We sell service robots to hospitals, hotels and offices, and customers now ask for the driving part alone, to carry their own equipment.
We need a low mobile robot chassis base that drives itself indoors with one of our top modules bolted on.

1. Payload 50 kg, its centre up to 80 mm fore or aft of the middle and 150 mm above the mounting face.
2. Our modules need a flat face with four M5 bolts on 298 mm (lengthwise) by 386 mm. Their leads come down at the rear centre, for 100 W at battery voltage and a network.
3. At most 550 mm long, 600 wide and 300 high; turns on the spot within 700 mm.
4. At most 35 kg without payload, for a two-person lift.
5. Drives at 1 m/s; climbs and holds on 8 degree ramps, laden, on dry hard floors.
6. 24 V system. Eight hours of laden driving on level floor, the module's own supply not counted.
7. Emergency stop at the rear that takes a 250 N blow. After a stop or a dead battery it must halt within 1 m from full speed, on the level and down the ramp. One person must then be able to free it and push it away.
8. Sees obstacles over at least 270 degrees with the module on, and overhanging table tops ahead.
9. Charges at our existing dock: two sprung 4 mm pins, 82.5 mm above the floor and 100 mm apart, 5 mm stroke, up to 30 N each. It may arrive 20 mm off sideways and 2 mm in height.
10. The battery comes out without opening the body or removing the module.
11. Indoor use, IP20. The shell takes a 100 N push by hand.
12. 1,000 a year for five years; parts and assembly under 2,600 euros.
13. We assemble and test in house. Suppliers cover machining, sheet metal, castings, forgings, extrusions, plastics and rubber moulding, printing, springs, circuit boards and finishing.

The designer's answer:

**What the load and the ramp ask**

1. I budget 26 kg for the base; summed piece by piece it comes to about 29 kg. Laden, it pulls back on the ramp with 79 kg x 9.81 x sin 8° = 108 N. On 170 mm wheels that is 108 x 0.085 / 2 = 4.6 N m each. At 1 m/s the wheels turn at 112 rpm.

**Six wheels that must all touch**

2. Turning within 700 mm puts the two drive wheels at mid-length. Casters at the rear only would make a simpler three-point base, but a 50 kg load 80 mm ahead of the axle would tip it over its nose. So four casters carry the body, and the drive wheels drive, steer and brake.
3. Rigidly mounted drive wheels would lose the floor. The caster contacts lie 137 mm ahead of the axle and 184 mm behind it, so at the foot of the ramp the axle has to drop 137 x 184 / 321 x tan 8° = 11 mm, and at the crest it has to rise as much. Each drive wheel therefore slides upright, 14 mm down and 12 mm up.
4. Two springs press each wheel down. Each is 1.3 N/mm and squeezed 23 mm, about 30 N; with the wheel unit's own 45 N the tyre presses 105 N. Much stiffer springs would lift the empty body: it weighs about 195 N, and the four springs push 120 N, or about 180 N at full bump. The price is that grip does not grow with payload.
5. Each carrier runs on two hardened 12 mm rods with two ball bushes per rod, their centres 38 mm apart. A tyre skidding sideways at full bump pushes 136 x 0.8 = 109 N, 118 mm below the bushes' middle, and it stands 64 mm outboard of the rods. That makes 12.8 + 8.7 = 21.5 N m, or 21.5 / 2 / 0.038 = 283 N on a bush, plus 27 N of direct push; this size carries about 400 N. The front rod sits in a close hole. The rear one floats 0.1 mm and is tightened with the carrier on it, so the slide cannot bind on hole spacing.

**Drive and brake inside the track**

6. An in-line gearmotor would need the battery's place: only 43 mm lies between carrier and pack. A direct-drive hub motor fits in the wheel. It gives 8 N m rated and 15 N m peak against 4.6 N m, and 200 rpm against 112. Sealed 6002 and 6003 bearings carry the shell; within the slide's travel the springs, not the payload, set their load.
7. Electric braking fails with a dead battery, so each carrier holds a spring-applied 12 N m brake. The pair holds 2 x 12 / 0.085 = 282 N against 108 N. The tyres slip first, at 2 x 105 x 0.8 = 168 N. A latching lever behind each tyre frees its brake for pushing.

**A scanner under the load**

8. A scanner on the nose would look into the body behind it, and two at opposite corners cost twice. One in the centre, under a raised payload plate, looks out between four 20 mm posts. The posts hide about 18 degrees and the cable duct at the rear about 37, which leaves about 300. Two depth cameras in scoops look 32 degrees to either side and 10 degrees up, for table tops.
9. The plate clears the scanner by 3 mm. Taken as a 410 mm wide strip spanning 430 mm between posts, with 490 N in the middle, 4 mm steel sags 1.8 mm; 3 mm would sag 4.2 mm and touch. Aluminium of 6 mm would also hold and save about 3 kg, but the mass limit allows steel, and steel costs less.
10. Posts screw through the deck into hexagon pillars on the base plate, so the load bypasses all plastic. The posts' shoulders also clamp the top cover.
11. Base plate (5 mm) and deck (4 mm) are laser-cut aluminium, 3.5 kg together. Steel of the same thickness would add almost 7 kg and break the 35 kg limit. A cast chassis would need tooling and still need most of these holes machined.

**A barrel that will not leave a mould whole**

12. The wall is fullest at 142 mm height and 6 to 7 mm further in at its top and foot, so a one-piece ring would lock in its mould. It is split into two sides, a front, a rear band and a rear panel, each drawn outward. At 5,000 sets, moulding gives tabs, bosses and ribs for nothing; formed sheet would need them bonded on. Ribs carry a push on the rear band to the rear bracket.
13. The dock contacts are 64 by 10 mm, to cover the arrival error. Cut from 6 mm brass, they stand proud of the skin and end 2.5 mm behind the skirt's foremost edge; 1.5 mm sheet in the same pockets would end 7 mm behind it, 2 mm beyond the pins' stroke. Plastics round contacts and switches are flame-rated PC-ABS.
14. Two ribs behind the stop button bear on the rear bracket: 250 N / (2 x 1.6 x 14 mm) = 5.6 MPa. A tongue ties the bracket to the deck.

**Energy and the stop circuit**

15. I estimate 58 W standing with the drives on and 22 W more for rolling. A 25.2 V, 30 Ah pack lasts 756 x 0.9 / 80 = 8.5 h.
16. One contact of the stop button feeds the contactor's coil and both brakes; the other holds the driver's enable input. A welded contactor therefore drives no wheel.
17. Motor leads leave through the axle's 10 mm bore and are tied down in front of the battery, with slack for the slide. Apart from the paired brakes and lights, board plugs differ by use.

**Making**

- Plates: laser cut and drilled; base plate and deck are tapped as well. Brackets, tray, straps and bridge: cut and bent, with holes beside a bend drilled afterwards.
- Hub shell and cover: gravity-cast aluminium, turned where something fits. The tyre is vulcanised on.
- Carriers: sawn from 80 x 30 bar; both rod bores made in one set-up, so they run parallel.
- Posts, pillars, rods, axles and stator hubs: from bar or shafting.
- Bought: stators, magnet rings, brakes, bearings, bushes, casters, battery, driver, computer, router, scanner, cameras, contactor, fuses, switches, sockets.

**Assembly and service**

1. Build each motor, add its brake, and clamp the axle into the carrier.
2. Fit skirt and rods to the base plate, lower the drive units on, and add springs, pillars, casters and wheel guards.
3. Fit the power electrics, front bracket with front panel and dock plate, rear bracket and computer bridge; lay the harness.
4. Screw down the deck with scanner and router; it squeezes the springs.
5. Add side panels, rear band, rear panel, top cover, posts and payload plate.
6. Raise the battery tray from below on four screws. A pin stops it seating the wrong way round.

**Check against the brief**

1. Payload: met by hand sums on the level. Sag 1.8 of 3 mm; the worst front caster carries about 23 of 30 kg on the level and 28 nose-down on the ramp, too close for an estimate, so standing there isn't shown until the casters are uprated. **Missed** when braking down the ramp with the tallest, most forward load: beyond about 0.3 m/s² the rear casters lift. If the base nods in an emergency stop, the front pair briefly carries everything, about 40 kg each: to be tested. The casters must stand further out, front and rear, and be rated for at least 50 kg, as 40 would leave nothing for a jolt; how far out has to be worked out, and it costs body length and wheel travel.
2. Module: bolt pattern met, 298 by 386 mm for M5; the duct holds the network socket and the supply socket, 5 A at 25.2 V, or 126 W, and still 100 W at 20 V.
3. Size: met, 476 x 531 x 257 mm, turning in 626 mm. The moved casters and the bumpers may add at most 74 mm in length, 69 mm in width and 74 mm to the turning circle.
4. Mass: met at about 29 of 35 kg, over my own budget; to be weighed.
5. Speed and ramp: torque met. Holding needs a friction of 108 / 210 = 0.51, and climbing, with at most 22 N of rolling drag, up to 0.62, briefly more at the ramp's foot with the load forward, as the springs slacken there; to be tested on customers' floors.
6. Running time: 8.5 h by estimate against 8, a margin that an ageing pack loses; the reserve it needs has to be worked out, and the time tested.
7. Stop: at a friction of 0.8, 168 N on 79 kg halts it in 0.24 m on the level, which is met with the load in the middle, and in about 0.7 m down the ramp, plus the brakes' reaction. At 0.7 the ramp would take the whole 1 m before that reaction, a miss: the drive wheels need grippier tyres or more pressure, to be worked out without lifting the empty body, then tested. **Missed** with the tallest, most forward load down the ramp: the rear casters lift at an estimated 1.7 m/s² on the level and sooner on the slope, the drive wheels lose pressure, and it may slide nearly 3 m or more. Until the casters are moved, tall loads on ramps must stay within 30 mm of the middle. With mass times height at about 24 kg m, those 50 mm less raise the 1.7 by 490 x 0.05 / 24 = 1.0 to 2.7 m/s², and the tyres give at most 168 / 79 = 2.1. Even on the level, the empty base and the one with that load nod in an emergency stop; how far they then run has to be worked out. The 250 N blow is met at the ribs, with 5.6 of about 50 MPa; the panel is to be tested. Freeing by hand: levers fitted, pushing effort to be tested. **Missed** on the ramp: freed there, the laden base pulls away with 108 N, so both brakes need one release that works only while gripped, on a cable from the rear that reaches a standing person's hand. The cable's route to the sliding carriers has to be worked out.
8. View: about 300 degrees in all against 270, met at the scanner's height of 241 mm, though the posts interrupt it. Lower things outside the cameras' view go unseen; sensors for them have to be worked out. Table tops: to be tested with the chosen cameras. **Missed** near stairs and people: there are no bumper or cliff sensors. Both are needed, and their places have to be worked out: sensors that see an edge a stopping distance ahead, and bumpers that open the stop circuit but that the dock doesn't touch, or the base could neither reach its pins nor leave. After a touch at 1 m/s the base runs on 0.24 m, more than a bumper gives, so near people it must drive slower; how slow is to be tested.
9. Dock: met for position and arrival error, as the pins sweep 44 by 8 mm of the contacts' 64 by 10, and for reach at a flat dock face: the contacts lie 2.5 mm behind the skirt's foremost edge and the pins' stroke is 5 mm, so the pins are pressed in by 5 - 2.5 = 2.5 mm. Reach at the dock itself and wear are to be tested.
10. Battery: met, but the base must be raised to lower it. Laden, that is 79 kg above someone's hands, and too much to raise by hand, so it needs a lift that raises this and locks. Where it can bear under the base plate depends on the moved casters and has to be worked out.
11. IP20: to be tested with the standard probe, as the underside is open round the wheels; round the battery the gap is only 1.5 mm. Hand push: to be tested.
12. Cost: not costed. The steel plate, flat-cut frame, single scanner and bought casters serve it. Parts and assembly have to be priced against the 2,600 euros before release.
13. Making: met. All pieces not bought are machined, cut and bent, cast, moulded, coiled or circuit boards, as the suppliers offer.

**To be done next**

The model that follows has none of this yet. 1 to 3 and the pricing hold up its release, 4 the first delivery.

1. Move and uprate the casters, and give the drive wheels more grip.
2. Add edge sensors, sensors for low things and bumpers, and slow the base near people.
3. Change the brake release.
4. Provide the lift for changing the battery.

design.py (build123d, millimetres) builds the pieces and their assembly, and ends with product, the parts list, where each made piece names the folder of its shop programs. Its other words: bodies: what moves as one, the first standing still; joins: how the copies of a body hold; joints: a tree, each at 0 in the pose drawn; holds_by: the pair that keeps a setting, or hand, or load; stops: copies that meet at the end of a range; rolls: how it runs on the floor; springs: their two ends; cables: drawn only; order: each copy with the way it comes from, and how far; show: about six seconds of the product at work; along: threaded on before the wire is fixed; carries: the load of its use; yearly: how many are made in a year; spec: the ratings, loads, sizes and flows of such a product; drives: what moves each axis; tools: tool points with their payload. Part 1 of 3:

FILE: design.py
"""Mobile robot base: two braked hub-motor wheels on sprung guides, four casters, a lidar under a payload plate. The front is -x."""

import math
from functools import cache

from build123d import *


SIDES = (-1, 1)
ON_BASE = (Align.CENTER, Align.CENTER, Align.MIN)
FROM_TOP = (Align.CENTER, Align.CENTER, Align.MAX)
FAR = 300
COARSE = {3: 0.5, 4: 0.7, 5: 0.8, 6: 1.0, 8: 1.25, 10: 1.5}
CLEAR = {3: 3.4, 3.5: 3.9, 4: 4.5, 5: 5.5, 6: 6.6, 8: 8.4, 10: 10.5}
SINK = {4: 9.0, 6: 13.5}  # ISO 10642 heads
TIGHT = -0.02  # reamed holes for ISO 2338 pins, from the pin's size

# Body: a crowned rectangle in plan, a barrel in height
CORNER_X, CORNER_Y, CORNER_R, CROWN = 153, 188, 70, 7
WAIST_Z, BARREL_R = 142, 430
WALL, SEAM, DRAFT = 3, 0.4, 1
ROOT_R, SHUT_OFF = WALL / 2, 5  # the round in the inside corners of top cover and rear panel; the lean of edges along which a mould shuts on itself
WALL_FOOT_Z, COVER_Z, TOP_Z = 71.6, 220.5, 223.5
RIM_BEVEL_W, RIM_BEVEL_H = 3, 2
SEAM_Y = 190
SWEEP_ANGLE = 63.5
FASCIA_Z, FASCIA_X, FASCIA_R = 150, -181, (42, 31)
ROOT_END_X = -138  # the round under the cover's top ends where the fascia runs out
TAIL_Z, TAIL_X, TAIL_R, TAIL_TIP_X = 137, 175, (31, 26), 165
LUG_W, LUG_H, SIDE_LUGS, FRONT_LUG_Y = 16, 4, (-150, -50, 50, 135), 178
TAB_W, TAB_T, TAB_REACH, SIDE_TABS, BAND_TABS = 22, 2.2, 8, (-100, 10, 110), (-150, -75, 75, 150)
SIDE_TAB_Y, BAND_TAB_X = 240, 205
RIB_T, BAND_RIBS, BAND_RIB_Z = 1.6, (-150, 0, 150), (140, 149)  # ribs that bear on the rear bracket
BOSS_D, PILOT_D = 7, 2.7  # for 3.5 mm tapping screws

# Camera scoops
SCOOP_START, SCOOP_END = (-221.5, 34), (-205, 215)
CAMERA_YAW, CHEEK_YAW, SCOOP_LEAN = 32, 26, 10
SCOOP_R, SCOOP_FLOOR_Z, SCOOP_FLOOR_R, SCOOP_BLEND = 35, 172, 12, 0.8
CAMERA_Z, CAMERA_ALONG, WINDOW_L, WINDOW_H = 201, 45.5, 80, 19.5
CAMERA_L, CAMERA_H, CAMERA_BACK, CAMERA_HOLES = 90, 25, 28.3, 45
CAMERA_SHELF, CAMERA_BOSS_X, CAMERA_BOSS_Y = 9, -42, 14

# Payload plate, posts, duct and lidar
PLATE_Z, PLATE_X, PLATE_CORNER = 253, 5, (153, 196, 45)
PLATE_T = 4  # the next sheet above 3, which the rated load would bend onto the lidar
EDGE_BREAK = 0.4  # on the cut edges that a hand meets: payload plate, base plate and battery tray
POST_X, POST_Y, POST_D, PAYLOAD_Y = (-141, 157), 215, 20, 193
COLLAR_H, COLLAR_FLARE = 2.8, 4.5
POST_NECK_D, POST_STUD, POST_SOCKET, POST_SOCKET_H = 14, 20, 8, 6
POST_HOLE, POST_RELIEF = (4, 18, 21), (6.2, 3)  # thread, its length and depth; root and width of the relief
DUCT_X, DUCT_W, DUCT_R, DUCT_FILLET = (156, 200), (97, 125), 3, 4
DUCT_GAP, DUCT_SEAL = 2.2, (3, 3)  # twice what the laden plate gives here; the duct's rim presses into a foam strip under the plate
DUCT_TOP, DRAIN_W = PLATE_Z - DUCT_GAP, 4  # a slot in the front wall
LIDAR_D, LIDAR_BASE_Z, LIDAR_HEAD_Z, LIDAR_HEAD_H = 70, 227.5, 229, 21
LIDAR_PORT_D, LIDAR_PORT_Z, LIDAR_PORT_YAW = 11, 241, 26
POSTS = [(x, s * POST_Y) for x in POST_X for s in SIDES]

# Skirt and dock plate
SKIRT_Z, SKIRT_EDGE_Z, SKIRT_TOP_Z, SKIRT_OUT, SKIRT_IN = 56, 69.8, 71.3, 0.5, -3.2
SKIRT_LIP, SKIRT_WEB = -4.6, -13
GATE_X, GATE_FLAT_W, GATE_Z = CORNER_X + CORNER_R + CROWN + SKIRT_WEB - WALL + 0.4, 20, SKIRT_TOP_Z + 1.5
SKIRT_SCREWS = [(x, s * 236) for x in (-123, 123) for s in SIDES] + [(-199, s * 178) for s in SIDES] + [(182, s * 218) for s in SIDES]
SKIRT_SLOT, SKIRT_WASHER = (8, 4.8), (12, 4.3, 1)  # the slots point at the middle, so the skirt stays centred as it shrinks or swells
GATE_POCKET = (4.4, 14, 0.8)  # in the skirt, under the gates of dock plate and rear panel, which cover it
DOCK_Z, DOCK_W = 93, (330, 270)
CONTACT_L, CONTACT_H, CONTACT_T, CONTACT_Y, CONTACT_Z, CONTACT_X, CONTACT_STUDS = 64, 10, 6, 50, 82.5, -222, 44  # so thick that the dock's pins reach them past the skirt
CONTACT_FLOOR, CONTACT_SLEEVE, CONTACT_WASHER = 2.8, (5, 3.2, 3), (9, 3.2, 0.8)  # the sleeve stands proud of the plastic, so the nut clamps metal only
RING_D, RING_T, RING_REACH, RING_BARREL = 7, 0.8, 7.5, (4, 8)  # the ring terminal of a contact's lead
DOCK_BOSSES = [(s * 115, CONTACT_Z) for s in SIDES]
DOCK_RIBS, DOCK_RIB_Z = [s * CONTACT_Y + k * 30 for s in SIDES for k in (-1, 0, 1)], (CONTACT_Z - 6, CONTACT_Z + 6)  # they take the dock's push to the front bracket
CONTACT_WINDOW, CONTACT_WINDOW_PITCH = (22, 12), 33  # in the bracket between those ribs, for nuts and leads
FRONT_BOSSES = [(s * y, z) for s in SIDES for y, z in ((148, 108), (60, 134))]

# Rear panel
LENS_Y, LENS_Z, LENS_T, LENS_LEDGE = 183, 91, 1.6, 6
LENS_GATE_Y, LENS_POCKET, LENS_POCKET_LIP = LENS_Y + 12, (8, 3), 0.6  # a pocket behind the skin, in the rebate, takes what is left of a lens's gate
BAY_Z, BAY_W, BAY_X, BAY_LEAN, BAY_WALL = (95, 134), (188, 148), 213, 11, 2.5
BAY_R, BAY_BACK_R = 1.2, 3  # the rounds of the bay's floor, in front and behind
CONTROLS_Z, STOP_Y, BUTTON_Y, CHARGER_Y = 112.5, 60, -9, -45
STOP_STROKE, BUTTON_STROKE = 3.5, 1.5
STOP_HOLE, SMALL_HOLE = 22.3, 16.4  # IEC 60947-5-1 panel holes
STOP_RIBS, STOP_RIB_Z = (STOP_Y - 20, STOP_Y + 20), (102, 116)
PANEL_SCREWS = [(s * 172, z) for z in (81, 130) for s in SIDES]
PANEL_SCREW_SINK = 3.6

# Frame
BASE_Z, BASE_T, BASE_EDGE = 58, 5, -6
DECK_Z, DECK_T, DECK_EDGE = 191, 4, -12
FLOOR_Z, DECK_TOP = BASE_Z + BASE_T, DECK_Z + DECK_T
SHEET, BRACKET_T = 1.5, 3  # each is bent to an inner radius of its thickness
FRONT_WEB_X, REAR_WEB_X = -207.5, 201.5  # outer faces of the two brackets
PILLAR_FLATS = 16  # hexagon bar, which a spanner holds
DECK_FRONT = [(-56, 92), (-86, 92), (-86, 124), (-125, 124), (-125, 170), (-160, 195)]  # the deck's front edge clears the scoops, and lets bridge and driver lift out
DECK_WINDOWS = [(130, -65, 28, 90), (90, 60, 70, 90), (178, 0, 24, 74), *((20, s * 193, 180, 60) for s in SIDES)]  # x, y, length, width

# Casters
CASTER_X, CASTER_Y, CASTER_D, CASTER_W, CASTER_TRAIL = (-156, 165), 167, 40, 18, 19
SWIVEL_D, FORK_W, FORK_T, FORK_Z = 31, 24.4, 1.6, (14.5, 52)
DIMPLES, DIMPLE_D, DIMPLE_DEPTH = 8, 2, 0.6
CASTERS = [(x, s * CASTER_Y) for x in CASTER_X for s in SIDES]

# Hub motor, along its own z: outward is +z, and 0 is the middle of the tyre
WHEEL_D, TRACK, TYRE_W, RIM_D = 170, 410, 45, 148
TREAD_CROWN_R, SIPES, SIPE = 30, 50, (6.5, 1.2, 0.5)
SIPE_ROWS, SIPE_SLANT = (19, 30, 41), 45  # degrees round the crown; none on its middle, where they would lock in the mould
RIM_GROOVE = (6, 1.5)  # the tyre is vulcanised onto the rim and into this groove
HUB_DISC_D, HUB_CONE_D, HUB_RISE = 97, 107, 4.5
AXLE_Z, FACE = WHEEL_D / 2, TYRE_W / 2
HUB_WALL, ROTOR_D, ROTOR_IRON, MAGNETS, MAGNET_T = 4, 130, 4, 30, 3
STATOR_D, STATOR_BORE, STACK, TEETH, TOOTH_W, COIL_R, COIL_END = 115, 66, (-11.5, 13.5), 27, 5, (41, 54), 3.5
OUTER_BEARING, INNER_BEARING = (15, 32, 9, 20.4), (17, 35, 10, 22.8)  # 6002 and 6003: bore, outside, width, inner ring
OUTER_SEAT_R, INNER_SEAT_R = OUTER_BEARING[1] / 2 - 0.01, INNER_BEARING[1] / 2 - 0.01  # N7, for rings that turn under the load
OUTER_BEARING_Z, COVER_BOSS_Z, COVER_BOSS_D, COVER_FLATS, SPIGOT_H = 12, -35, 48, 42, 6  # the flats drive the brake's disc
COVER_SCREWS, COVER_SCREW_R, COVER_HOLE, SEAL_ROOT_D, SEAL_GROOVE = 6, 69.5, (4, 10, 13), 127.6, (2, 4)
AXLE_END, AXLE_SHOULDER, AXLE_D, AXLE_PLAY, AXLE_FLAT, AXLE_BORE, AXLE_BORE_END = -82, -37.5, 16, 0.03, 7, 10, -11
COLLAR_D, SEAT_D, SEAT_Z, HUB_WEB, HUB_CUP_D = 22, 20, -8, (-2, 8), 58
KEY, KEY_Z, KEY_DEPTH, KEY_RISE = (14, 6, 6), 0, 3.5, 2.8  # DIN 6885 key
STATOR_SEAT_R = STATOR_BORE / 2 + 0.02  # a press fit
STATOR_PIN, STATOR_PIN_Z, STATOR_PIN_RISE = (3, 8), 3, 2  # it sets the stator's slots to the Hall board
CIRCLIP_T, CIRCLIP_GROOVE, WAVE_H = 1.2, (19, 1.3), 0.8  # DIN 471 groove: root and width; the wave washer as fitted
LEAD_SLOT_Z, LEAD_SLOT_L, GROMMET_WALL = -15.5, 12, 0.7
SPACER_H, HALL_R, HALL_ARC, HALL_SCREW_R, HALL_SCREW_ANGLES = 15, (19, 60.5), 120, 24.5, (45, 135)
ENCODER_R, ENCODER_T, PCB_T = (28, 34), 2.1, 1.6  # the ring runs 0.6 from the read head
HALL_SENSOR, HALL_SENSOR_R, HALL_SENSOR_Z = (1.5, 4.1, 3), 56.6, STACK[0] + 2  # flat TO-92 cases between the tooth tips, facing the magnets
HALL_LEG, HALL_LEG_PITCH, HALL_LEG_HOLE = 0.45, 1.27, 0.75
HALL_ANGLES = [90 + k * 3 * 360 / TEETH for k in (-1, 0, 1)]  # every third slot: 120 electrical degrees apart
PHASE_LEADS = [(2.5, -2.7, -0.8, -13.5), (2.5, 2.7, -0.8, -13.5), (2.5, 0, -2.9, -12.75)]  # diameter, x and y in the axle's bore, z in its slot
SENSOR_LEAD = (3, 0, 2, -15.5)
MOTOR_LEADS = [*PHASE_LEADS, SENSOR_LEAD]
HALL_Z, HALL_PLUG = HUB_WEB[0] - SPACER_H - PCB_T, (SENSOR_LEAD[1], 24)
BRAKE_D, BRAKE_Z, BRAKE_DISC_D, BRAKE_DISC_Z = 94, (-49, -29), 82, (-34.5, -30.7)
BRAKE_SCREWS, BRAKE_THREAD = [(s * 27.5, 12) for s in SIDES], 11  # M5 on a 60 mm circle, beside and above the axle
BRAKE_LEAD_R, LEVER_AXIS_R = 37, 37  # on the brake's back the lead leaves above the axle, and the release lever turns below it
LEVER_L, LEVER_T, LEVER_ENDS, LEVER_GRIP, LEVER_SHAFT = 62, 3, (8, 5), 16, (8, 8)  # it points rearward behind the tyre, where a finger reaches it under the skirt
LEVER_REST, LEVER_THROW, LEVER_PEG_D, LEVER_PEG_R = 8, 15, 3, 14  # degrees below level, and pulled down to its latch; a peg in a slot ends both ways

# Suspension: the four casters carry the frame. Each drive wheel slides on two upright rods, and two springs press it onto the floor
ROD_D, ROD_X, ROD_SPIGOT, ROD_PLAY, ROD_HOLE, ROD_WASHER = 12, 46, (10, 4.5), 0.02, (6, 16, 20), (17, 6.4, 3)
CARRIER, CARRIER_Z, CARRIER_STOCK = (124, 30, 76), 80, 80  # from flat bar 80 x 30
SADDLE_W, SADDLE_FLOOR, SADDLE_R = 60, 26, 3
BUSH_D, BUSH_L, BUSH_FLOOR, BUSH_FLOOR_D, BUSH_SPACER = 21, 30, 3.5, 14, (20, 13, 8)
SEAT_WASHER, SEAT_BORE, SEAT_DEPTH = (24, 13, 2.5), 24.5, 5  # the spring stands on this washer, which keeps the bushes in
SPRING_D, SPRING_WIRE, SPRING_COILS, SPRING_FREE = 24, 1.8, 7.5, 60  # 1.3 N/mm and 30 N as fitted: with its own weight a wheel presses 105 N
BUMP_STOP, DROOP_STOP, STOP_GRIP = (18, 25), (20, 3), 0.3  # outside and length of the polyurethane sleeves on the rods
CLAMP_W, CLAMP_T, CLAMP_SCREWS, CLAMP_HOLE = 40, 12, (27, 14), (5, 13, 17)
DOWEL = (4, 12)
CARRIER_Y = TRACK / 2 + BRAKE_Z[0] - CARRIER[1] / 2
BUSH_Z = CARRIER_Z + BUSH_FLOOR, CARRIER_Z + BUSH_FLOOR + BUSH_L + BUSH_SPACER[2]
SPRING_Z = BUSH_Z[1] + BUSH_L + SEAT_WASHER[2]
DROOP, BUMP = CARRIER_Z - FLOOR_Z - DROOP_STOP[1], DECK_Z - BUMP_STOP[1] - SPRING_Z  # 14 down and 12 up; the foot and the crest of an 8 degree ramp ask 11 each
RODS = [(i * ROD_X, s * CARRIER_Y) for s in SIDES for i in SIDES]
FRONT_RODS, REAR_RODS, ROD_FLOAT_D = RODS[::2], RODS[1::2], 10.2  # a rear rod floats 0.1 in its hole, and is tightened with the carrier on it, so that the bushes run free
# Openings in the base plate: for the tyre; for the brake with its lever and for the clamp as limits in x and y
WELL, BRAKE_WELL, CLAMP_WELL = (182, 64), (-52, 72, 151, 185), (-25, 25, 121, 165)
GUARD, GUARD_R, GUARD_Z, GUARD_WALL, GUARD_ARCH_R = (226, 72), 92.5, AXLE_Z + BUMP - FLOOR_Z, 2, BRAKE_D / 2 + 5
GUARD_SCREWS = [(i * 105, j * 18) for i in SIDES for j in SIDES]

# Electrics and their brackets
BATTERY, BATTERY_X, STRAP_X, STRAP_W, STRAP_FOOT = (140, 165, 78), 15, 40, 20, 94.5  # 6 x 7 upright 21700 cells, with their board beside them
BATTERY_PLAY, BATTERY_PLUG, BATTERY_DATA, PAD_T = 1, (60, 29.5), (60, 56), 2  # 3 mm of foam under the straps is squeezed by a third
HATCH, TRAY_EAR, TRAY_SCREWS = [(148, 168), (104, 209)], (110, 244), [(i * STRAP_X, j * 113) for i in SIDES for j in SIDES]
TRAY_L, TRAY_EAR_R = HATCH[0][1] - 2, 6
TRAY_KEY, TRAY_KEY_HOLE, TRAY_KEY_OUT = (20, 115), 5, 5  # a pin under the base plate: turned round, the tray stands off and its screws don't reach
CLIP_X, CLIP_Y, CLIP_SCREW, CLIP_Z, LEAD_LANE = -66, 76, -10, 80, 93  # where the motor leads run and are tied down
BRIDGE_X, BRIDGE, BRIDGE_SCREWS = -135, (94, 200, 45), [(i * 32, j * 111) for i in SIDES for j in SIDES]
DRIVER, DRIVER_SCREWS = (90, 150, 32), [(i * 30, j * 70) for i in SIDES for j in SIDES]
COMPUTER, COMPUTER_Y, COMPUTER_SCREWS = (110, 92, 38), -40, [(i * 37.5, j * 37.5) for i in SIDES for j in SIDES]  # VESA 75
COMPUTER_THREAD = 4, 8  # VESA 75 is tapped M4; size and depth
PORTS, PORT_PITCH, PORT_H, PLUG_ROOM = 6, 16, 18, 54  # the ports face left
CONTROLLER, CONTROLLER_Y, CONTROLLER_LIFT = (80, 60), 58, 8
POWER_BOARD, POWER_AT, POWER_PROP, BOARD_MARGIN = (80, 170), (138, -47), (0, -15), 5
LIGHT_BOARD, LIGHT_Y, LIGHT_Z, LIGHT_SCREW, LIGHT_LIFT = (36, 28), 200, 116, 13, 8
RESISTOR_AT, RESISTOR_SCREWS = (118, -148), [(-20, -10.5), (20, 10.5)]
FUSE_AT, FUSE_SCREWS = (112, 76), [(0, -28), (0, 28)]
BRANCH_FUSE_AT, PRECHARGE_FUSE_AT, BLADE_SCREWS, BLADE_STUD, BLADE_H = (144, 79), (128, 189), [(0, -24), (0, 24)], 12, 24  # each stands beside the stud that it taps
CONTACTOR_AT, CONTACTOR_SCREWS = (122, 135), [(-26, 0), (26, 0)]
LIDAR_SCREWS = [(i * 30, j * 30) for i in SIDES for j in SIDES]
IMU_AT, IMU_SCREWS = (0, 64), [(0, -19), (0, 19)]
ROUTER_AT, ROUTER_SCREWS = (72, -72), [(0, -47), (0, 47)]
PAYLOAD_SOCKETS = [(178, -25), (178, 25)]
FRONT_FEET, REAR_FEET = [(-196, y) for y in (-135, -45, 45, 135)], [(189, y) for y in (-160, -70, 30, 95, 160)]
TIE_W, TIE_Z, TIE_SCREWS = 44, 150, [(189, STOP_Y + s * 12) for s in SIDES]  # a tongue of the rear bracket, screwed to the deck, takes a blow on the stop button
POWER_PLUGS = {"computer": (-32, -64), "controller": (-32, -45), "router": (-32, -26), "dock": (-32, -7), "battery": (-32, 13), "coil": (-32, 34), "left brake": (-32, 50), "right brake": (-32, 65),
               "left light": (32, -63), "right light": (32, -44), "payload": (32, -24), "charger": (32, -3), "stop": (32, 17), "button": (32, 35), "precharge": (32, 58), "monitor": (0, 79)}
SHROUDED, SHROUD_PITCH, SHROUD_PEG, SHROUD_PEG_D = {"button": 2, "payload": 3, "charger": 4, "dock": 5}, 3.96, (3.4, 1.5), 1.45  # JST VH headers: their pins, and their peg, outside pin 1
CONTROLLER_PLUGS = {"supply": (33, 11), "driver": (33, -10), "computer": (12, -23), "inertial": (12, 23), "monitor": (-19, -24), "pack": (-34, 0)}
LIGHT_PLUG = (0, 9)


def sin(angle):
    return math.sin(math.radians(angle))


def cos(angle):
    return math.cos(math.radians(angle))


def tan(angle):
    return math.tan(math.radians(angle))


def tuck(z):
    """How far the barrel lies inside its waist at height z."""
    return (z - WAIST_Z) ** 2 / (2 * BARREL_R)


def rear_x(y, z):
    """The skin's x on the rear face; the front is its mirror image."""
    return CORNER_X + CORNER_R + CROWN * (1 - (y / CORNER_Y) ** 2) - tuck(z)


def plan(grow=0.0, corner=(CORNER_X, CORNER_Y, CORNER_R)):
    """The outline from above: four crowned sides and four round corners, grown all round."""
    x, y, r = corner[0], corner[1], corner[2] + grow
    end, side = (2 * math.degrees(math.atan(CROWN / half)) for half in (y, x))
    a = [(i * (x + r * cos(end)), j * (y + r * sin(end))) for i, j in ((1, 1), (-1, 1), (-1, -1), (1, -1))]
    b = [(i * (x + r * sin(side)), j * (y + r * cos(side))) for i, j in ((1, 1), (-1, 1), (-1, -1), (1, -1))]
    with BuildSketch() as outline:
        with BuildLine():
            ThreePointArc(a[3], (x + r + CROWN, 0), a[0])
            RadiusArc(a[0], b[0], -r)
            ThreePointArc(b[0], (0, y + r + CROWN), b[1])
            RadiusArc(b[1], a[1], -r)
            ThreePointArc(a[1], (-x - r - CROWN, 0), a[2])
            RadiusArc(a[2], b[2], -r)
            ThreePointArc(b[2], (0, -y - r - CROWN), b[3])
            RadiusArc(b[3], a[3], -r)
        make_face()
    return outline.sketch


def tiers(*rows, ruled=True):
    """A solid lofted through the outline at rows of (grow, z)."""
    with BuildPart() as body:
        loft([plan(grow).moved(Location((0, 0, z))) for grow, z in rows], ruled=ruled)
    return body.part


@cache
def skin(depth=0.0):
    """The barrel of the body, or a surface at that depth under it."""
    return tiers(*((-depth - tuck(z), z) for z in (WAIST_Z - 120, WAIST_Z, WAIST_Z + 120)), ruled=False)


def block(x=(-FAR, FAR), y=(-FAR, FAR), z=(0, FAR)):
    """The room between these limits."""
    with BuildPart() as room:
        with Locations([tuple(sum(span) / 2 for span in (x, y, z))]):
            Box(*(abs(b - a) for a, b in (x, y, z)))
    return room.part


def swept(x, low, high, radii, shift):
    """All that lies above an S-shaped border in the side view, which climbs toward the rear from (x, low) to high; shift raises the border."""
    slide = -shift * tan(SWEEP_ANGLE / 2)
    foot, head = (x + slide, low + shift), (x + slide + (high - low) / tan(SWEEP_ANGLE), high + shift)
    with BuildPart() as zone:
        with BuildSketch(Plane.XZ) as side:
            Polygon((-FAR, foot[1]), foot, head, (FAR, head[1]), (FAR, FAR), (-FAR, FAR), align=None)
            for corner, radius in ((foot, radii[0] - shift), (head, radii[1] + shift)):
                fillet(side.vertices().sort_by_distance(corner)[0], radius)
        extrude(amount=FAR, both=True)
    return zone.part


def over_fascia(shift=0.0):
    return swept(FASCIA_X, FASCIA_Z, COVER_Z, FASCIA_R, shift)


def over_tail(shift=0.0):
    return swept(TAIL_X, WALL_FOOT_Z, TAIL_Z, TAIL_R, shift)


@cache
def scoops(grow=0.0):
    """The two V-shaped camera scoops in the front, open to the top."""
    (x0, y0), (x1, y1) = SCOOP_START, SCOOP_END
    tip_y = (x1 - x0 + y1 * tan(CHEEK_YAW) + y0 * tan(CAMERA_YAW)) / (tan(CAMERA_YAW) + tan(CHEEK_YAW))
    tip, mouth = (x0 + (tip_y - y0) * tan(CAMERA_YAW), tip_y), -320
    with BuildPart() as scoop:
        with BuildSketch(Plane.XY.offset(TOP_Z)) as vee:
            Polygon((mouth, tip_y - (tip[0] - mouth) / tan(CAMERA_YAW)), tip, (mouth, tip_y + (tip[0] - mouth) / tan(CHEEK_YAW)), align=None)
            fillet(vee.vertices().sort_by(Axis.X)[-1], SCOOP_R)
            offset(amount=grow / cos(SCOOP_LEAN) + 50 * tan(SCOOP_LEAN), kind=Kind.INTERSECTION)
        extrude(vee.sketch.moved(Location((0, 0, 50))), amount=TOP_Z + 50 - SCOOP_FLOOR_Z + grow, dir=(0, 0, -1), taper=SCOOP_LEAN)
        fillet(scoop.edges().group_by(Axis.Z)[0].sort_by(Axis.X)[1:], SCOOP_FLOOR_R + grow)
        add(block(x=(-270, 0), y=(0, FAR)), mode=Mode.INTERSECT)
        mirror(about=Plane.XZ)
    return scoop.part


def camera_mount(side):
    """The middle of a camera window; x looks out level, z is up."""
    yaw = 180 - side * CAMERA_YAW
    return Pos(SCOOP_START[0], side * SCOOP_START[1], CAMERA_Z) * Rot(0, 0, yaw) * Pos((TOP_Z - CAMERA_Z) * tan(SCOOP_LEAN), -side * CAMERA_ALONG, 0)


CAMERA_TILT = Rot(0, 90 - SCOOP_LEAN, 0) * Rot(0, 0, 90)  # z along the optical axis, x along the window


def window(side, reach):
    """A camera's opening, which draws straight forward, out to reach from the middle of the wall."""
    with BuildPart() as opening:
        for out in (-4, reach):
            with BuildSketch(Pos(-out, 0, 0) * camera_mount(side) * CAMERA_TILT * Pos(0, 0, -WALL / 2)):
                SlotOverall(WINDOW_L + 2 * out * tan(DRAFT), WINDOW_H + 2 * out * tan(DRAFT))
        loft(ruled=True)
    return opening.part


def duct_outline(grow=0.0):
    with BuildSketch() as outline:
        Polygon((DUCT_X[0], -DUCT_W[0] / 2), (DUCT_X[1], -DUCT_W[1] / 2), (DUCT_X[1], DUCT_W[1] / 2), (DUCT_X[0], DUCT_W[0] / 2), align=None)
        fillet(outline.vertices(), DUCT_R)
        offset(amount=grow)
    return outline.sketch


def turned(*outline):
    """A solid of revolution about z, from its half section as (radius, z)."""
    with BuildPart() as body:
        with BuildSketch(Plane.XZ):
            Polygon(*outline, align=None)
        revolve(axis=Axis.Z)
    return body.part


def boss(length, hole=PILOT_D, across=BOSS_D, floor=1.5):
    """A drafted screw boss from its face at z = 0 down to its root, cored to within floor of the root."""
    return turned((hole / 2 + 0.1, 0), (across / 2, 0), (across / 2 + length * tan(DRAFT), -length), (0, -length), (0, floor - length), (hole / 2 - 0.1, floor - length))


def creases(solid):
    """The edges between base plate and top at which two faces meet at an angle."""
    normals = {}
    for face in solid.faces():
        for edge in face.edges():
            normals.setdefault(edge, []).append(face.normal_at(edge @ 0.5))
    return [edge for edge, ways in normals.items() if ways[0].get_angle(ways[-1]) > 10 and FLOOR_Z < edge.center().Z < TOP_Z]


def cover_body(depth=0.0):
    """The body with its bevelled top and its scoops, or the room at that depth inside it."""
    rim = -tuck(TOP_Z - RIM_BEVEL_H) - RIM_BEVEL_W
    with BuildPart() as body:
        add(skin(depth))
        add(block(z=(0, TOP_Z - depth)) if depth else tiers((rim + 5 * RIM_BEVEL_W, WAIST_Z), (rim + 5 * RIM_BEVEL_W, TOP_Z - 5 * RIM_BEVEL_H), (rim, TOP_Z)), mode=Mode.INTERSECT)
        add(scoops(depth), mode=Mode.SUBTRACT)
        if not depth:
            fillet(body.edges(Select.NEW), SCOOP_BLEND)
    return body.part


def cover_room():
    """The room under the top cover, with round corners behind the fascia and the scoops."""
    with BuildPart() as room:
        add(cover_body(WALL))
        fillet(creases(room.part), ROOT_R)
        with BuildPart():
            add(block(x=(ROOT_END_X, FAR), z=(COVER_Z - WALL, COVER_Z)))
            add(skin(WALL), mode=Mode.INTERSECT)
    return room.part


def make_top_cover():
    crest, neck, eye = TOP_Z + COLLAR_H, POST_NECK_D / 2 + 0.3, LIDAR_D / 2 + 1
    lip = -tuck(COVER_Z) - WALL - SEAM
    with BuildPart() as cover:
        add(cover_body())
        add(over_fascia(), mode=Mode.INTERSECT)
        add(cover_room(), mode=Mode.SUBTRACT)
        # Flared collars round the lidar and the posts; the posts' sleeves stand on the deck
        for places, r in (([(0, 0)], eye + 1), (POSTS, POST_D / 2 + 1)):
            with Locations(places):
                add(turned((0, TOP_Z), (r + COLLAR_FLARE, TOP_Z), (r, crest), (0, crest)))
                add(turned((0, COVER_Z), (r + COLLAR_FLARE - 0.5, COVER_Z), (r - 0.5, crest - WALL), (0, crest - WALL)), mode=Mode.SUBTRACT)
        add(turned((0, COVER_Z), (eye + 0.2, COVER_Z), (eye, crest), (0, crest)), mode=Mode.SUBTRACT)
        with Locations(POSTS):
            add(turned((0, DECK_TOP), (neck + 2, DECK_TOP), (neck + 2.4, crest - WALL), (0, crest - WALL)))
            add(turned((0, DECK_TOP), (neck + 0.5, DECK_TOP), (neck, crest), (0, crest)), mode=Mode.SUBTRACT)
        # Cable duct up to the payload plate
        extrude(duct_outline(WALL + 0.3).moved(Location((0, 0, TOP_Z))), amount=DUCT_TOP - TOP_Z, taper=DRAFT)
        fillet(cover.faces().filter_by(Plane.XY).sort_by(SortBy.AREA).filter_by_position(Axis.Z, TOP_Z - 0.1, TOP_Z + 0.1).sort_by(SortBy.AREA)[-1].inner_wires().sort_by(Axis.X)[-1].edges(), DUCT_FILLET)
        extrude(duct_outline().moved(Location((0, 0, DUCT_TOP))), amount=DUCT_TOP - TOP_Z, dir=(0, 0, -1), taper=DRAFT, mode=Mode.SUBTRACT)
        fillet(cover.faces().filter_by(Plane.XY).sort_by_distance((sum(DUCT_X) / 2, 0, TOP_Z))[0].edges(), ROOT_R)
        # Its floor holds the payload's sockets and drains onto the cover
        with BuildSketch(Plane.YZ.offset(DUCT_X[0])), Locations((0, TOP_Z)):
            Trapezoid(DRAIN_W, DUCT_TOP - TOP_Z, 90 + DRAFT, align=(Align.CENTER, Align.MIN))
        extrude(amount=2 * DUCT_FILLET + WALL, both=True, mode=Mode.SUBTRACT)
        with Locations([(x, y, TOP_Z) for x, y in PAYLOAD_SOCKETS]):
            Cylinder(SMALL_HOLE / 2, WALL, align=FROM_TOP, mode=Mode.SUBTRACT)
        # Lip inside the wall panels
        with BuildPart():
            add(tiers((lip - 0.2, COVER_Z - 4), (lip, COVER_Z)))
            add(tiers((lip - 1.7, COVER_Z - 4), (lip - 1.9, COVER_Z)), mode=Mode.SUBTRACT)
            add(block(x=(-110, FAR)), mode=Mode.INTERSECT)
        # Ribs and camera bosses
        with BuildSketch(Plane.XY.offset(COVER_Z)):
            with GridLocations(0, 110, 1, 4):
                Rectangle(250, 1.8)
            with GridLocations(220, 0, 2, 1):
                Rectangle(1.8, 440)
        extrude(amount=-6, taper=DRAFT)
        for side in SIDES:
            with Locations([camera_mount(side) * Pos(CAMERA_BOSS_X, s * CAMERA_BOSS_Y, CAMERA_SHELF + SHEET / 2) * Rot(180, 0, 0) for s in SIDES]):
                add(boss(COVER_Z - CAMERA_Z - CAMERA_SHELF - SHEET / 2, floor=0.2))
            add(window(side, 4), mode=Mode.SUBTRACT)
    return cover.part


def make_duct_seal():
    with BuildPart() as seal:
        with BuildSketch():
            add(duct_outline(DUCT_SEAL[0]))
            add(duct_outline(), mode=Mode.SUBTRACT)
        extrude(amount=DUCT_SEAL[1])
    return seal.part


def tab():
    """A drafted, slotted tab with two gussets. It lies on the deck, with its screw at the origin and the wall toward +x."""
    with BuildPart() as body:
        for x, grow, height in ((-TAB_REACH, 0, TAB_T + 0.3), (30, 0.4, 14)):
            with BuildSketch(Plane.YZ.offset(x)):
                half = [(TAB_W / 2 + grow, 0.22 - grow), (TAB_W / 2 + grow, height), (TAB_W / 2 - 1.4 - grow, height), (TAB_W / 2 - 1.4 - grow, TAB_T + grow)]
                Polygon(*half, *((-y, z) for y, z in reversed(half)), align=None)
        loft(ruled=True)
        with BuildSketch():
            Circle(CLEAR[4] / 2)
            Polygon((0, CLEAR[4] / 2), (-2 * TAB_REACH, CLEAR[4] / 2 + 0.3), (-2 * TAB_REACH, -CLEAR[4] / 2 - 0.3), (0, -CLEAR[4] / 2), align=None)
        extrude(amount=5, mode=Mode.SUBTRACT)
    return body.part


def make_side_panel_left():
    with BuildPart() as panel:
        add(over_tail())
        add(over_fascia(-SEAM), mode=Mode.SUBTRACT)
        for x in SIDE_LUGS:
            add(block(x=(x - LUG_W / 2, x + LUG_W / 2), z=(WALL_FOOT_Z - LUG_H, WALL_FOOT_Z)))
        add(block(y=(-FAR, -SEAM_Y - SEAM / 2)), mode=Mode.INTERSECT)
        add(skin(), mode=Mode.INTERSECT)
        add(skin(WALL), mode=Mode.SUBTRACT)
        with BuildPart():
            with Locations([Pos(x, -SIDE_TAB_Y, DECK_TOP) * Rot(0, 0, -90) for x in SIDE_TABS]):
                add(tab())
            add(skin(WALL / 2), mode=Mode.INTERSECT)
    return panel.part


def make_side_panel_right():
    with BuildPart() as panel:
        add(make_side_panel_left())
        mirror(about=Plane.XZ, mode=Mode.REPLACE)
    return panel.part


def dock_zone(grow=0.0):
    """The trapezoid that the dock plate fills."""
    with BuildPart() as zone:
        with BuildSketch(Plane.YZ.offset(-FAR)):
            Polygon((-DOCK_W[0] / 2, WALL_FOOT_Z), (DOCK_W[0] / 2, WALL_FOOT_Z), (DOCK_W[1] / 2, DOCK_Z), (-DOCK_W[1] / 2, DOCK_Z), align=None)
            offset(amount=grow, kind=Kind.INTERSECTION)
            with GridLocations(DOCK_W[0], 0, 2, 1):
                Rectangle(3 - 2 * grow, FAR, mode=Mode.SUBTRACT)
        extrude(amount=FAR / 2)
    return zone.part


def front_bosses(places):
    """Bosses from the front wall back to the front bracket."""
    with BuildPart() as bosses:
        for y, z in places:
            with Locations(Pos(FRONT_WEB_X, y, z) * Rot(0, 90, 0)):
                add(boss(rear_x(y, z) + FRONT_WEB_X - WALL / 2))
    return bosses.part


def make_front_panel():
    with BuildPart() as panel:
        add(block((-FAR, 0), (SEAM / 2 - SEAM_Y, SEAM_Y - SEAM / 2), (WALL_FOOT_Z, FASCIA_Z - SEAM)))
        for y in (-FRONT_LUG_Y, FRONT_LUG_Y):
            add(block((-FAR, 0), (y - LUG_W / 2, y + LUG_W / 2), (WALL_FOOT_Z - LUG_H, WALL_FOOT_Z)))
        add(dock_zone(SEAM), mode=Mode.SUBTRACT)
        add(skin(), mode=Mode.INTERSECT)
        add(skin(WALL), mode=Mode.SUBTRACT)
        add(front_bosses(FRONT_BOSSES))
    return panel.part


def contact_pockets(grow=0.0):
    """The hollows that seat the charging contacts."""
    with BuildPart() as pockets:
        with BuildSketch(Plane.YZ.offset(CONTACT_X + grow)):
            with Locations([(s * CONTACT_Y, CONTACT_Z) for s in SIDES]):
                SlotOverall(CONTACT_L + 1 + 2 * grow, CONTACT_H + 1 + 2 * grow)
        extrude(amount=-10, taper=-3)
    return pockets.part


def rib(y, z, bracket=REAR_WEB_X):
    """A drafted rib from an end wall to the face of its bracket, which takes a push on the wall."""
    with BuildPart() as web:
        for x, grow in ((bracket, 0), (bracket + math.copysign(30, bracket), 0.6)):
            with BuildSketch(Plane.YZ.offset(x)), Locations((y, sum(z) / 2)):
                Rectangle(RIB_T + grow, z[1] - z[0] + grow)
        loft(ruled=True)
    return web.part


def make_dock_plate():
    with BuildPart() as plate:
        add(dock_zone())
        add(skin(), mode=Mode.INTERSECT)
        add(skin(WALL), mode=Mode.SUBTRACT)
        with BuildPart():
            add(contact_pockets(CONTACT_FLOOR))
            add([rib(y, DOCK_RIB_Z, FRONT_WEB_X) for y in DOCK_RIBS])
            add(skin(WALL / 2), mode=Mode.INTERSECT)
        add(contact_pockets(), mode=Mode.SUBTRACT)
        with BuildSketch(Plane.YZ.offset(CONTACT_X)):
            with Locations([(s * CONTACT_Y, CONTACT_Z) for s in SIDES]), GridLocations(CONTACT_STUDS, 0, 2, 1):
                Circle(CONTACT_SLEEVE[0] / 2 + 0.15)
        extrude(amount=CONTACT_FLOOR, mode=Mode.SUBTRACT)
        add(front_bosses(DOCK_BOSSES))
    return plate.part


def make_rear_band():
    with BuildPart() as band:
        add(block((0, FAR), (SEAM / 2 - SEAM_Y, SEAM_Y - SEAM / 2), (TAIL_Z, COVER_Z - SEAM)))
        add(skin(), mode=Mode.INTERSECT)
        add(skin(WALL), mode=Mode.SUBTRACT)
        with BuildPart():
            with Locations([(BAND_TAB_X, y, DECK_TOP) for y in BAND_TABS]):
                add(tab())
            add([rib(y, BAND_RIB_Z) for y in BAND_RIBS])
            add(skin(WALL / 2), mode=Mode.INTERSECT)
    return band.part


CONTROLS = Pos(BAY_X, 0, CONTROLS_Z) * Rot(0, 90 - BAY_LEAN, 0)  # on the bay's floor: z out, y across


def bay(grow=0.0, floor_r=BAY_R):
    """The trapezoid hollow in the rear panel that holds the controls."""
    mouth = CORNER_X + CORNER_R + CROWN + 2
    with BuildPart() as hollow:
        for x, sill, side, roof in ((mouth, -1, -1, 0), (BAY_X - 12, 4.5, 4, 0.6)):
            with BuildSketch(Plane.YZ.offset(x)) as outline:
                low, high = (BAY_W[0] / 2 - side, BAY_Z[0] + sill), (BAY_W[1] / 2 - side, BAY_Z[1] - roof)
                Polygon((-low[0], low[1]), low, high, (-high[0], high[1]), align=None)
                offset(amount=grow, kind=Kind.INTERSECTION)
                fillet(outline.vertices(), 1.5 + grow)
        loft(ruled=True)
        split(bisect_by=Plane(CONTROLS).offset(-grow))
        fillet(hollow.faces().sort_by(Axis.X)[0].edges(), floor_r)
    return hollow.part


def lens_zone(y, z):
    """All that lies outside y and above z at both corners."""
    with BuildPart() as zone:
        add(block((0, FAR), (y, FAR), (z, FAR)))
        mirror(about=Plane.XZ)
    return zone.part


def lens_pockets():
    """Room for the stubs of the lenses' gates, cored from behind; the lip that is left hides them."""
    with BuildPart() as pockets:
        with BuildSketch(Plane.YZ.offset(rear_x(LENS_GATE_Y, LENS_Z))), Locations([(s * LENS_GATE_Y, LENS_Z + 0.5) for s in SIDES]):
            Rectangle(*LENS_POCKET)
        extrude(amount=-2 * WALL, taper=-SHUT_OFF)
        add(skin(LENS_POCKET_LIP), mode=Mode.INTERSECT)
    return pockets.part


def make_rear_panel():
    with BuildPart() as room:  # behind the wall and round the back of the bay
        add(skin(WALL))
        add(bay(BAY_WALL, BAY_BACK_R), mode=Mode.SUBTRACT)
        fillet(creases(room.part), ROOT_R)
    with BuildPart() as panel:
        add(block(x=(TAIL_TIP_X, FAR), z=(WALL_FOOT_Z, FAR)))
        add(over_tail(-SEAM), mode=Mode.SUBTRACT)
        add(block((TAIL_TIP_X, FAR), (-LENS_Y, LENS_Y), (WALL_FOOT_Z, TAIL_Z - SEAM)))
        add(lens_zone(LENS_Y + LENS_LEDGE, LENS_Z + LENS_LEDGE), mode=Mode.SUBTRACT)
        add(skin(), mode=Mode.INTERSECT)
        add(room.part, mode=Mode.SUBTRACT)
        # Rebates for the lenses
        with BuildPart(mode=Mode.SUBTRACT):
            add(lens_zone(LENS_Y, LENS_Z))
            add(skin(LENS_T + 0.1), mode=Mode.SUBTRACT)
        add(lens_pockets(), mode=Mode.SUBTRACT)
        # Bay for the controls, with two ribs behind the stop button
        with BuildPart():
            add([rib(y, STOP_RIB_Z) for y in STOP_RIBS])
            add(skin(WALL / 2), mode=Mode.INTERSECT)
        add(bay(), mode=Mode.SUBTRACT)
        for y, hole in ((STOP_Y, STOP_HOLE), (BUTTON_Y, SMALL_HOLE), (CHARGER_Y, SMALL_HOLE)):
            with Locations(CONTROLS * Pos(0, y, -BAY_WALL / 2) * Rot(0, BAY_LEAN, 0)):
                Cylinder(hole / 2, 10, mode=Mode.SUBTRACT)
        # Counterbored bosses that reach the rear bracket
        for y, z in PANEL_SCREWS:
            length = rear_x(y, z) - REAR_WEB_X
            seat = length - PANEL_SCREW_SINK
            with Locations(Pos(REAR_WEB_X, y, z) * Rot(0, 90, 0)):
                add(turned((0, 0), (3.6, 0), (3.9, seat - 3), (5, seat - 1.5), (5.1, length - 1.5), (0, length - 1.5)))
                add(turned((0, 0), (1.9, 0), (CLEAR[3] / 2, seat), (3.2, seat), (3.4, length + 2), (0, length + 2)), mode=Mode.SUBTRACT)
    return panel.part


def make_tail_lens_left():
    with BuildPart() as lens:
        add(block((TAIL_TIP_X, FAR), (-FAR, -LENS_Y - 0.2), (LENS_Z + 0.2, FAR)))
        add(over_tail(-SEAM), mode=Mode.SUBTRACT)
        add(skin(), mode=Mode.INTERSECT)
        add(skin(LENS_T), mode=Mode.SUBTRACT)
    return lens.part


def make_tail_lens_right():
    with BuildPart() as lens:
        add(make_tail_lens_left())
        mirror(about=Plane.XZ, mode=Mode.REPLACE)
    return lens.part


def gate_bar():
    """A drafted bar whose ends leave a flat on the skirt's web at its two gates, front and rear."""
    with BuildPart() as bar:
        for drop in (0, GATE_Z - SKIRT_Z):
            with BuildSketch(Plane.XY.offset(GATE_Z - drop)):
                Rectangle(2 * (GATE_X + drop * tan(DRAFT)), GATE_FLAT_W + 2 * drop * tan(SHUT_OFF))
        loft(ruled=True)
    return bar.part


def make_skirt():
    ledge, bore = SKIRT_TOP_Z - WALL, SKIRT_WEB - WALL
    with BuildPart() as skirt:
        add(tiers((SKIRT_IN, SKIRT_Z), (SKIRT_OUT, SKIRT_EDGE_Z), (SKIRT_IN - 1, SKIRT_TOP_Z)))
        add(tiers((SKIRT_LIP, SKIRT_Z), (SKIRT_LIP - 0.2, ledge)), mode=Mode.SUBTRACT)
        # Web that stands on the base plate, with ears for its screws
        add(tiers((SKIRT_WEB - 0.2, FLOOR_Z), (SKIRT_WEB, ledge)))
        with BuildPart(mode=Mode.SUBTRACT):
            add(tiers((bore, FLOOR_Z), (bore + 0.3, SKIRT_TOP_Z)))
            with BuildSketch(Plane.XY.offset(FLOOR_Z)):
                for x, y in SKIRT_SCREWS:
                    way = math.atan2(math.copysign(max(abs(y) - CORNER_Y, 0), y), math.copysign(max(abs(x) - CORNER_X, 0), x))
                    with Locations(Pos(x, y) * Rot(0, 0, math.degrees(way)) * Pos(9, 0)):
                        SlotCenterToCenter(18, 14)
            extrude(amount=WALL, mode=Mode.SUBTRACT)
        add(gate_bar(), mode=Mode.SUBTRACT)
        with BuildSketch(Plane.XY.offset(FLOOR_Z)), Locations([Pos(x, y) * Rot(0, 0, math.degrees(math.atan2(y, x))) for x, y in SKIRT_SCREWS]):
            SlotOverall(*SKIRT_SLOT)
        extrude(amount=WALL, mode=Mode.SUBTRACT)
        with BuildSketch(Plane.XY.offset(SKIRT_TOP_Z)), GridLocations(2 * rear_x(0, WALL_FOOT_Z) - GATE_POCKET[0], 0, 2, 1):
            RectangleRounded(*GATE_POCKET[:2], 1)
        extrude(amount=-GATE_POCKET[2], taper=SHUT_OFF, mode=Mode.SUBTRACT)
        # Slots for the lugs of the wall panels
        with BuildPart(mode=Mode.SUBTRACT):
            with BuildSketch(Plane.XY.offset(ledge - 1)):
                with Locations([(x, s * 250) for x in SIDE_LUGS for s in SIDES]):
                    Rectangle(LUG_W + 1, 40)
                with Locations([(-215, s * FRONT_LUG_Y) for s in SIDES]):
                    Rectangle(40, LUG_W + 1)
            extrude(amount=WALL + 2)
            add(tiers((-tuck(SKIRT_TOP_Z) + 0.2, SKIRT_Z), (-tuck(SKIRT_TOP_Z) + 0.5, WALL_FOOT_Z + 2)), mode=Mode.INTERSECT)
            add(tiers((-tuck(ledge) - WALL - 0.3, SKIRT_Z), (-tuck(ledge) - WALL - 0.6, WALL_FOOT_Z + 2)), mode=Mode.SUBTRACT)
    return skirt.part


def about(centre, places):
    return [(centre[0] + x, centre[1] + y) for x, y in places]

def corners(size):
    """A board's four screw holes."""
    return [(i * (size[0] / 2 - BOARD_MARGIN), j * (size[1] / 2 - BOARD_MARGIN)) for i in SIDES for j in SIDES]


def tapped(size, thread, depth):
    """A blind tapped hole from z = 0 down, with its chamfer and the drill's point."""
    r, core = size / 2, (size - COARSE[size]) / 2
    return turned((0, 0), (r + 0.3, 0), (r, -0.3), (r, -thread), (core, -thread), (core, -depth), (0, -depth - core / tan(59)))


def reamed(across, depth):
    """A blind hole for a pin, from z = 0 down: reamed past the pin's end, with its lead-in and the drill's point."""
    r, floor = across / 2, depth + 1.5
    return turned((0, 0), (r + 0.3, 0), (r, -0.3), (r, -floor), (0, -floor - r / tan(59)))


def eased(across, length):
    """A through bore about z = 0, with a lead-in at each end."""
    r, half = across / 2, length / 2
    return turned((0, -half), (r + 0.5, -half), (r, 0.5 - half), (r, half - 0.5), (r + 0.5, half), (0, half))


# Where the plates are drilled, by thread
TRAY_PINS = about((BATTERY_X, 0), [TRAY_KEY])
GUARD_FEET = [p for s in SIDES for p in about((0, s * TRACK / 2), GUARD_SCREWS)]
STRAP_FEET = [(BATTERY_X + i * STRAP_X, j * STRAP_FOOT) for i in SIDES for j in SIDES]
TRAY_FEET, CLIPS = about((BATTERY_X, 0), TRAY_SCREWS), [(CLIP_X, s * CLIP_Y) for s in SIDES]
UNIT_FEET = about((BRIDGE_X, 0), DRIVER_SCREWS) + about(FUSE_AT, FUSE_SCREWS) + about(CONTACTOR_AT, CONTACTOR_SCREWS) + about((CLIP_SCREW, 0), CLIPS)
UNIT_FEET += about(BRANCH_FUSE_AT, BLADE_SCREWS) + about(PRECHARGE_FUSE_AT, BLADE_SCREWS)
BRIDGE_FEET = about((BRIDGE_X, 0), BRIDGE_SCREWS)
POWER_HOLES = corners(POWER_BOARD) + [POWER_PROP]
RESISTOR_FEET, POWER_FEET = about(RESISTOR_AT, RESISTOR_SCREWS), about(POWER_AT, POWER_HOLES)
SENSOR_FEET = LIDAR_SCREWS + about(IMU_AT, IMU_SCREWS) + about(ROUTER_AT, ROUTER_SCREWS)
TAB_FEET = [(x, s * SIDE_TAB_Y) for s in SIDES for x in SIDE_TABS] + [(BAND_TAB_X, y) for y in BAND_TABS]
BASE_THREADS = {3: RESISTOR_FEET + POWER_FEET, 4: SKIRT_SCREWS + GUARD_FEET + TRAY_FEET + UNIT_FEET + BRIDGE_FEET + FRONT_FEET + REAR_FEET}
BASE_REAMED = {ROD_SPIGOT[0]: FRONT_RODS, DOWEL[0] + TIGHT: TRAY_PINS}
DECK_THREADS = {3: SENSOR_FEET, 4: TAB_FEET}
PAYLOAD_HOLES = [(x, s * PAYLOAD_Y) for x in POST_X for s in SIDES]  # for M5 bolts with nuts


def payload_blank():
    """The payload plate as the laser cuts it."""
    with BuildPart() as plate:
        with BuildSketch():
            with Locations((PLATE_X, 0)):
                add(plan(corner=PLATE_CORNER))
            add(duct_outline(), mode=Mode.SUBTRACT)
            with Locations(PAYLOAD_HOLES):
                Circle(CLEAR[5] / 2, mode=Mode.SUBTRACT)
        extrude(amount=PLATE_T)
    return plate.part


def make_payload_plate():
    with BuildPart() as plate:
        add(payload_blank())
        chamfer(plate.edges().filter_by(Plane.XY), EDGE_BREAK)
        with Locations([(x, y, PLATE_T) for x, y in POSTS]):
            CounterSinkHole(5 / 2, SINK[4] / 2, counter_sink_angle=90)
    return plate.part


def post_outline():
    step, top, r, neck = TOP_Z + COLLAR_H - DECK_TOP, PLATE_Z - DECK_TOP, POST_D / 2, POST_NECK_D / 2
    return [(3.2, -POST_STUD), (4, 0.8 - POST_STUD), (4, 0), (neck - 0.5, 0), (neck, 0.5), (neck, step), (r - 0.3, step), (r, step + 0.3), (r, top - 0.3), (r - 0.3, top)]


def make_post():
    top, pilot = PLATE_Z - DECK_TOP, POST_SOCKET / 2 + 0.05
    with BuildPart() as post:
        add(turned((0, -POST_STUD), *post_outline(), (0, top)))
        with Locations((0, 0, -POST_RELIEF[1])):
            add(tube(POST_NECK_D, *POST_RELIEF), mode=Mode.SUBTRACT)
        with Locations((0, 0, top)):
            add(tapped(*POST_HOLE), mode=Mode.SUBTRACT)
            add(turned((0, 0), (pilot, 0), (pilot, -POST_SOCKET_H - 1), (0, -POST_SOCKET_H - 1 - pilot / tan(59))), mode=Mode.SUBTRACT)
        with BuildSketch(Plane.XY.offset(top)):  # socket for a hex key
            RegularPolygon(POST_SOCKET / 2 + 0.03, 6, major_radius=False)
        extrude(amount=-POST_SOCKET_H, mode=Mode.SUBTRACT)
    return post.part


PILLAR_HOLES = (8, 19, 24), (6, 18, 22)


def make_pillar():
    length = DECK_Z - FLOOR_Z
    with BuildPart() as pillar:
        with BuildSketch():
            RegularPolygon(PILLAR_FLATS / 2, 6, major_radius=False)
        extrude(amount=length)
        for place, hole in zip((Pos(0, 0, length), Rot(180, 0, 0)), PILLAR_HOLES):
            with Locations(place):
                add(tapped(*hole), mode=Mode.SUBTRACT)
    return pillar.part


def make_base_plate():
    with BuildPart() as plate:
        with BuildSketch():
            add(plan(BASE_EDGE))
            with BuildSketch(mode=Mode.SUBTRACT) as wells:
                for s in SIDES:
                    with Locations((0, s * TRACK / 2)):
                        Rectangle(*WELL)
                    for x0, x1, y0, y1 in (BRAKE_WELL, CLAMP_WELL):
                        with Locations(((x0 + x1) / 2, s * (y0 + y1) / 2)):
                            Rectangle(x1 - x0, y1 - y0)
                with Locations([(BATTERY_X, 0)]):
                    for size in HATCH:
                        Rectangle(*size)
                fillet(wells.vertices(), 3)
            for size, places in ((CLEAR[10], CASTERS), (ROD_FLOAT_D, REAR_RODS), *BASE_REAMED.items(), *BASE_THREADS.items()):
                with Locations(places):
                    Circle(size / 2, mode=Mode.SUBTRACT)
        extrude(amount=BASE_T)
        chamfer([edge for wire in plate.faces().sort_by(Axis.Z)[0].wires() if len(wire.edges()) > 1 for edge in wire.edges()], EDGE_BREAK)
        with Locations([Pos(x, y) * Rot(180, 0, 0) for x, y in POSTS]):
            CounterSinkHole(CLEAR[6] / 2, SINK[6] / 2, counter_sink_angle=90)
    return plate.part


def make_deck():
    with BuildPart() as deck:
        with BuildSketch():
            add(plan(DECK_EDGE))
            edge = [*DECK_FRONT, (DECK_FRONT[-1][0], FAR), (-FAR, FAR)]
            Polygon(*edge, *((x, -y) for x, y in reversed(edge)), align=None, mode=Mode.SUBTRACT)
            for x, y, length, width in DECK_WINDOWS:
                with Locations((x, y)):
                    RectangleRounded(length, width, 10, mode=Mode.SUBTRACT)
            for hole, places in ((CLEAR[8], POSTS), (CLEAR[6], RODS), (CLEAR[3], TIE_SCREWS), *DECK_THREADS.items()):
                with Locations(places):
                    Circle(hole / 2, mode=Mode.SUBTRACT)
        extrude(amount=DECK_T)
        fillet([e for e in deck.edges().filter_by(Axis.Z) if any(abs(e.center().X - x) < 0.01 for x, _ in DECK_FRONT)], 6)
    return deck.part


# Suspension
def make_carrier():
    """It holds the wheel's axle and its brake, and slides on the rods; either face may lie outboard."""
    (_, width, height), axle, seat = CARRIER, AXLE_Z - CARRIER_Z, CARRIER[2] - SEAT_DEPTH
    with BuildPart() as carrier:
        Box(*CARRIER, align=ON_BASE)
        with BuildSketch(Plane.XZ), Locations((0, SADDLE_FLOOR)):
            RectangleRounded(SADDLE_W, height, SADDLE_R, align=(Align.CENTER, Align.MIN))
        with BuildSketch(Plane.XZ), Locations(about((0, axle), BRAKE_SCREWS)):
            Circle(CLEAR[5] / 2)
        extrude(amount=width, both=True, mode=Mode.SUBTRACT)
        # The axle's bore opens below, so that its flat stands proud
        with Locations(Pos(0, 0, axle) * Rot(90, 0, 0)):
            add(eased(AXLE_D, width), mode=Mode.SUBTRACT)
        with Locations(Rot(180, 0, 0)), GridLocations(*CLAMP_SCREWS, 2, 2):
            add(tapped(*CLAMP_HOLE), mode=Mode.SUBTRACT)
        # Bores for the bushes, each with a shoulder below and the spring's seat above
        with GridLocations(2 * ROD_X, 0, 2, 1):
            add(turned((0, 0), (BUSH_FLOOR_D / 2, 0), (BUSH_FLOOR_D / 2, BUSH_FLOOR), (BUSH_D / 2, BUSH_FLOOR), (BUSH_D / 2, seat - 0.5), (BUSH_D / 2 + 0.5, seat),
                       (SEAT_BORE / 2, seat), (SEAT_BORE / 2, height - 0.5), (SEAT_BORE / 2 + 0.5, height), (0, height)), mode=Mode.SUBTRACT)
    return carrier.part


def make_axle_clamp():
    """It bears on the axle's flat and presses the axle into the carrier's bore."""
    with BuildPart() as clamp:
        with BuildSketch():
            Rectangle(CLAMP_W, CARRIER[1])
            with GridLocations(*CLAMP_SCREWS, 2, 2):
                Circle(CLEAR[5] / 2, mode=Mode.SUBTRACT)
        extrude(amount=CLAMP_T)
    return clamp.part


def rod_spigot():
    """The guide rod's lower end, from its tip to its shoulder."""
    r, length = (ROD_SPIGOT[0] - ROD_PLAY) / 2, ROD_SPIGOT[1]
    return [(r - 0.5, -length), (r, 0.5 - length), (r, 0), (ROD_D / 2, 0)]


def make_guide_rod():
    """Its spigot stands in a hole of the base plate, close for a front rod and with 0.1 of float for a rear one; its top props the deck."""
    length = DECK_Z - FLOOR_Z
    with BuildPart() as rod:
        add(turned((0, -ROD_SPIGOT[1]), *rod_spigot(), (ROD_D / 2, length - 0.5), (ROD_D / 2 - 0.5, length), (0, length)))
        with Locations(Pos(0, 0, length), Pos(0, 0, -ROD_SPIGOT[1]) * Rot(180, 0, 0)):
            add(tapped(*ROD_HOLE), mode=Mode.SUBTRACT)
    return rod.part


def tube(outside, inside, length):
    with BuildPart() as sleeve:
        with BuildSketch():
            Circle(outside / 2)
            Circle(inside / 2, mode=Mode.SUBTRACT)
        extrude(amount=length)
    return sleeve.part


def make_spring():
    return tube(SPRING_D, SPRING_D - 2 * SPRING_WIRE, DECK_Z - SPRING_Z)


def make_travel_stop(outside, length):
    return tube(outside, ROD_D - STOP_GRIP, length)


def make_bush():
    """Its balls and their cage are left out."""
    r, bore = BUSH_D / 2 - 0.015, ROD_D / 2 + 0.015
    return turned((bore, 0.5), (bore + 0.5, 0), (r - 0.4, 0), (r, 0.4), (r, BUSH_L - 0.4), (r - 0.4, BUSH_L), (bore + 0.5, BUSH_L), (bore, BUSH_L - 0.5))


def arch(radius, lean=DRAFT):
    """A half round about the lifted axle on leaning legs, seen from the side; it stands on z = 0."""
    x, z, spread = radius * cos(lean), GUARD_Z + radius * sin(lean), radius / cos(lean) + GUARD_Z * tan(lean)
    with BuildSketch(Plane.XZ) as side:
        with BuildLine():
            Polyline((x, z), (spread, 0), (-spread, 0), (-x, z))
            ThreePointArc((-x, z), (0, GUARD_Z + radius), (x, z))
        make_face()
    return side.sketch


def guard_body(depth=0.0):
    """The wheel guard's tub, or the room at that depth inside it."""
    with BuildPart() as tub:
        with BuildSketch(Plane.YZ):
            Trapezoid(GUARD[1] - 2 * depth, FAR, 90 - DRAFT, align=(Align.CENTER, Align.MIN))
        extrude(amount=FAR, both=True)
        extrude(arch(GUARD_R - depth), amount=GUARD[1], both=True, mode=Mode.INTERSECT)
        fillet([e for e in tub.edges() if e.center().Z > 1 and abs(e.center().Y) > 1], 2 * GUARD_WALL - depth)
    return tub.part


def make_wheel_guard():
    """A tub that shuts the wheel off from the electrics. The brake fills the arch in its wall at -y, which faces inboard."""
    with BuildPart() as guard:
        with BuildSketch():
            RectangleRounded(GUARD[0], GUARD[1] - 6 * GUARD_WALL, 5)
            with Locations(GUARD_SCREWS):
                Circle(CLEAR[4] / 2, mode=Mode.SUBTRACT)
        extrude(amount=GUARD_WALL)
        add(guard_body())
        fillet(guard.edges(Select.NEW).filter_by(Axis.Y).group_by(Axis.Z)[-1], GUARD_WALL / 2)
        add(guard_body(GUARD_WALL), mode=Mode.SUBTRACT)
        extrude(arch(GUARD_ARCH_R, SHUT_OFF), amount=GUARD[1], dir=(0, -1, 0), mode=Mode.SUBTRACT)
    return guard.part
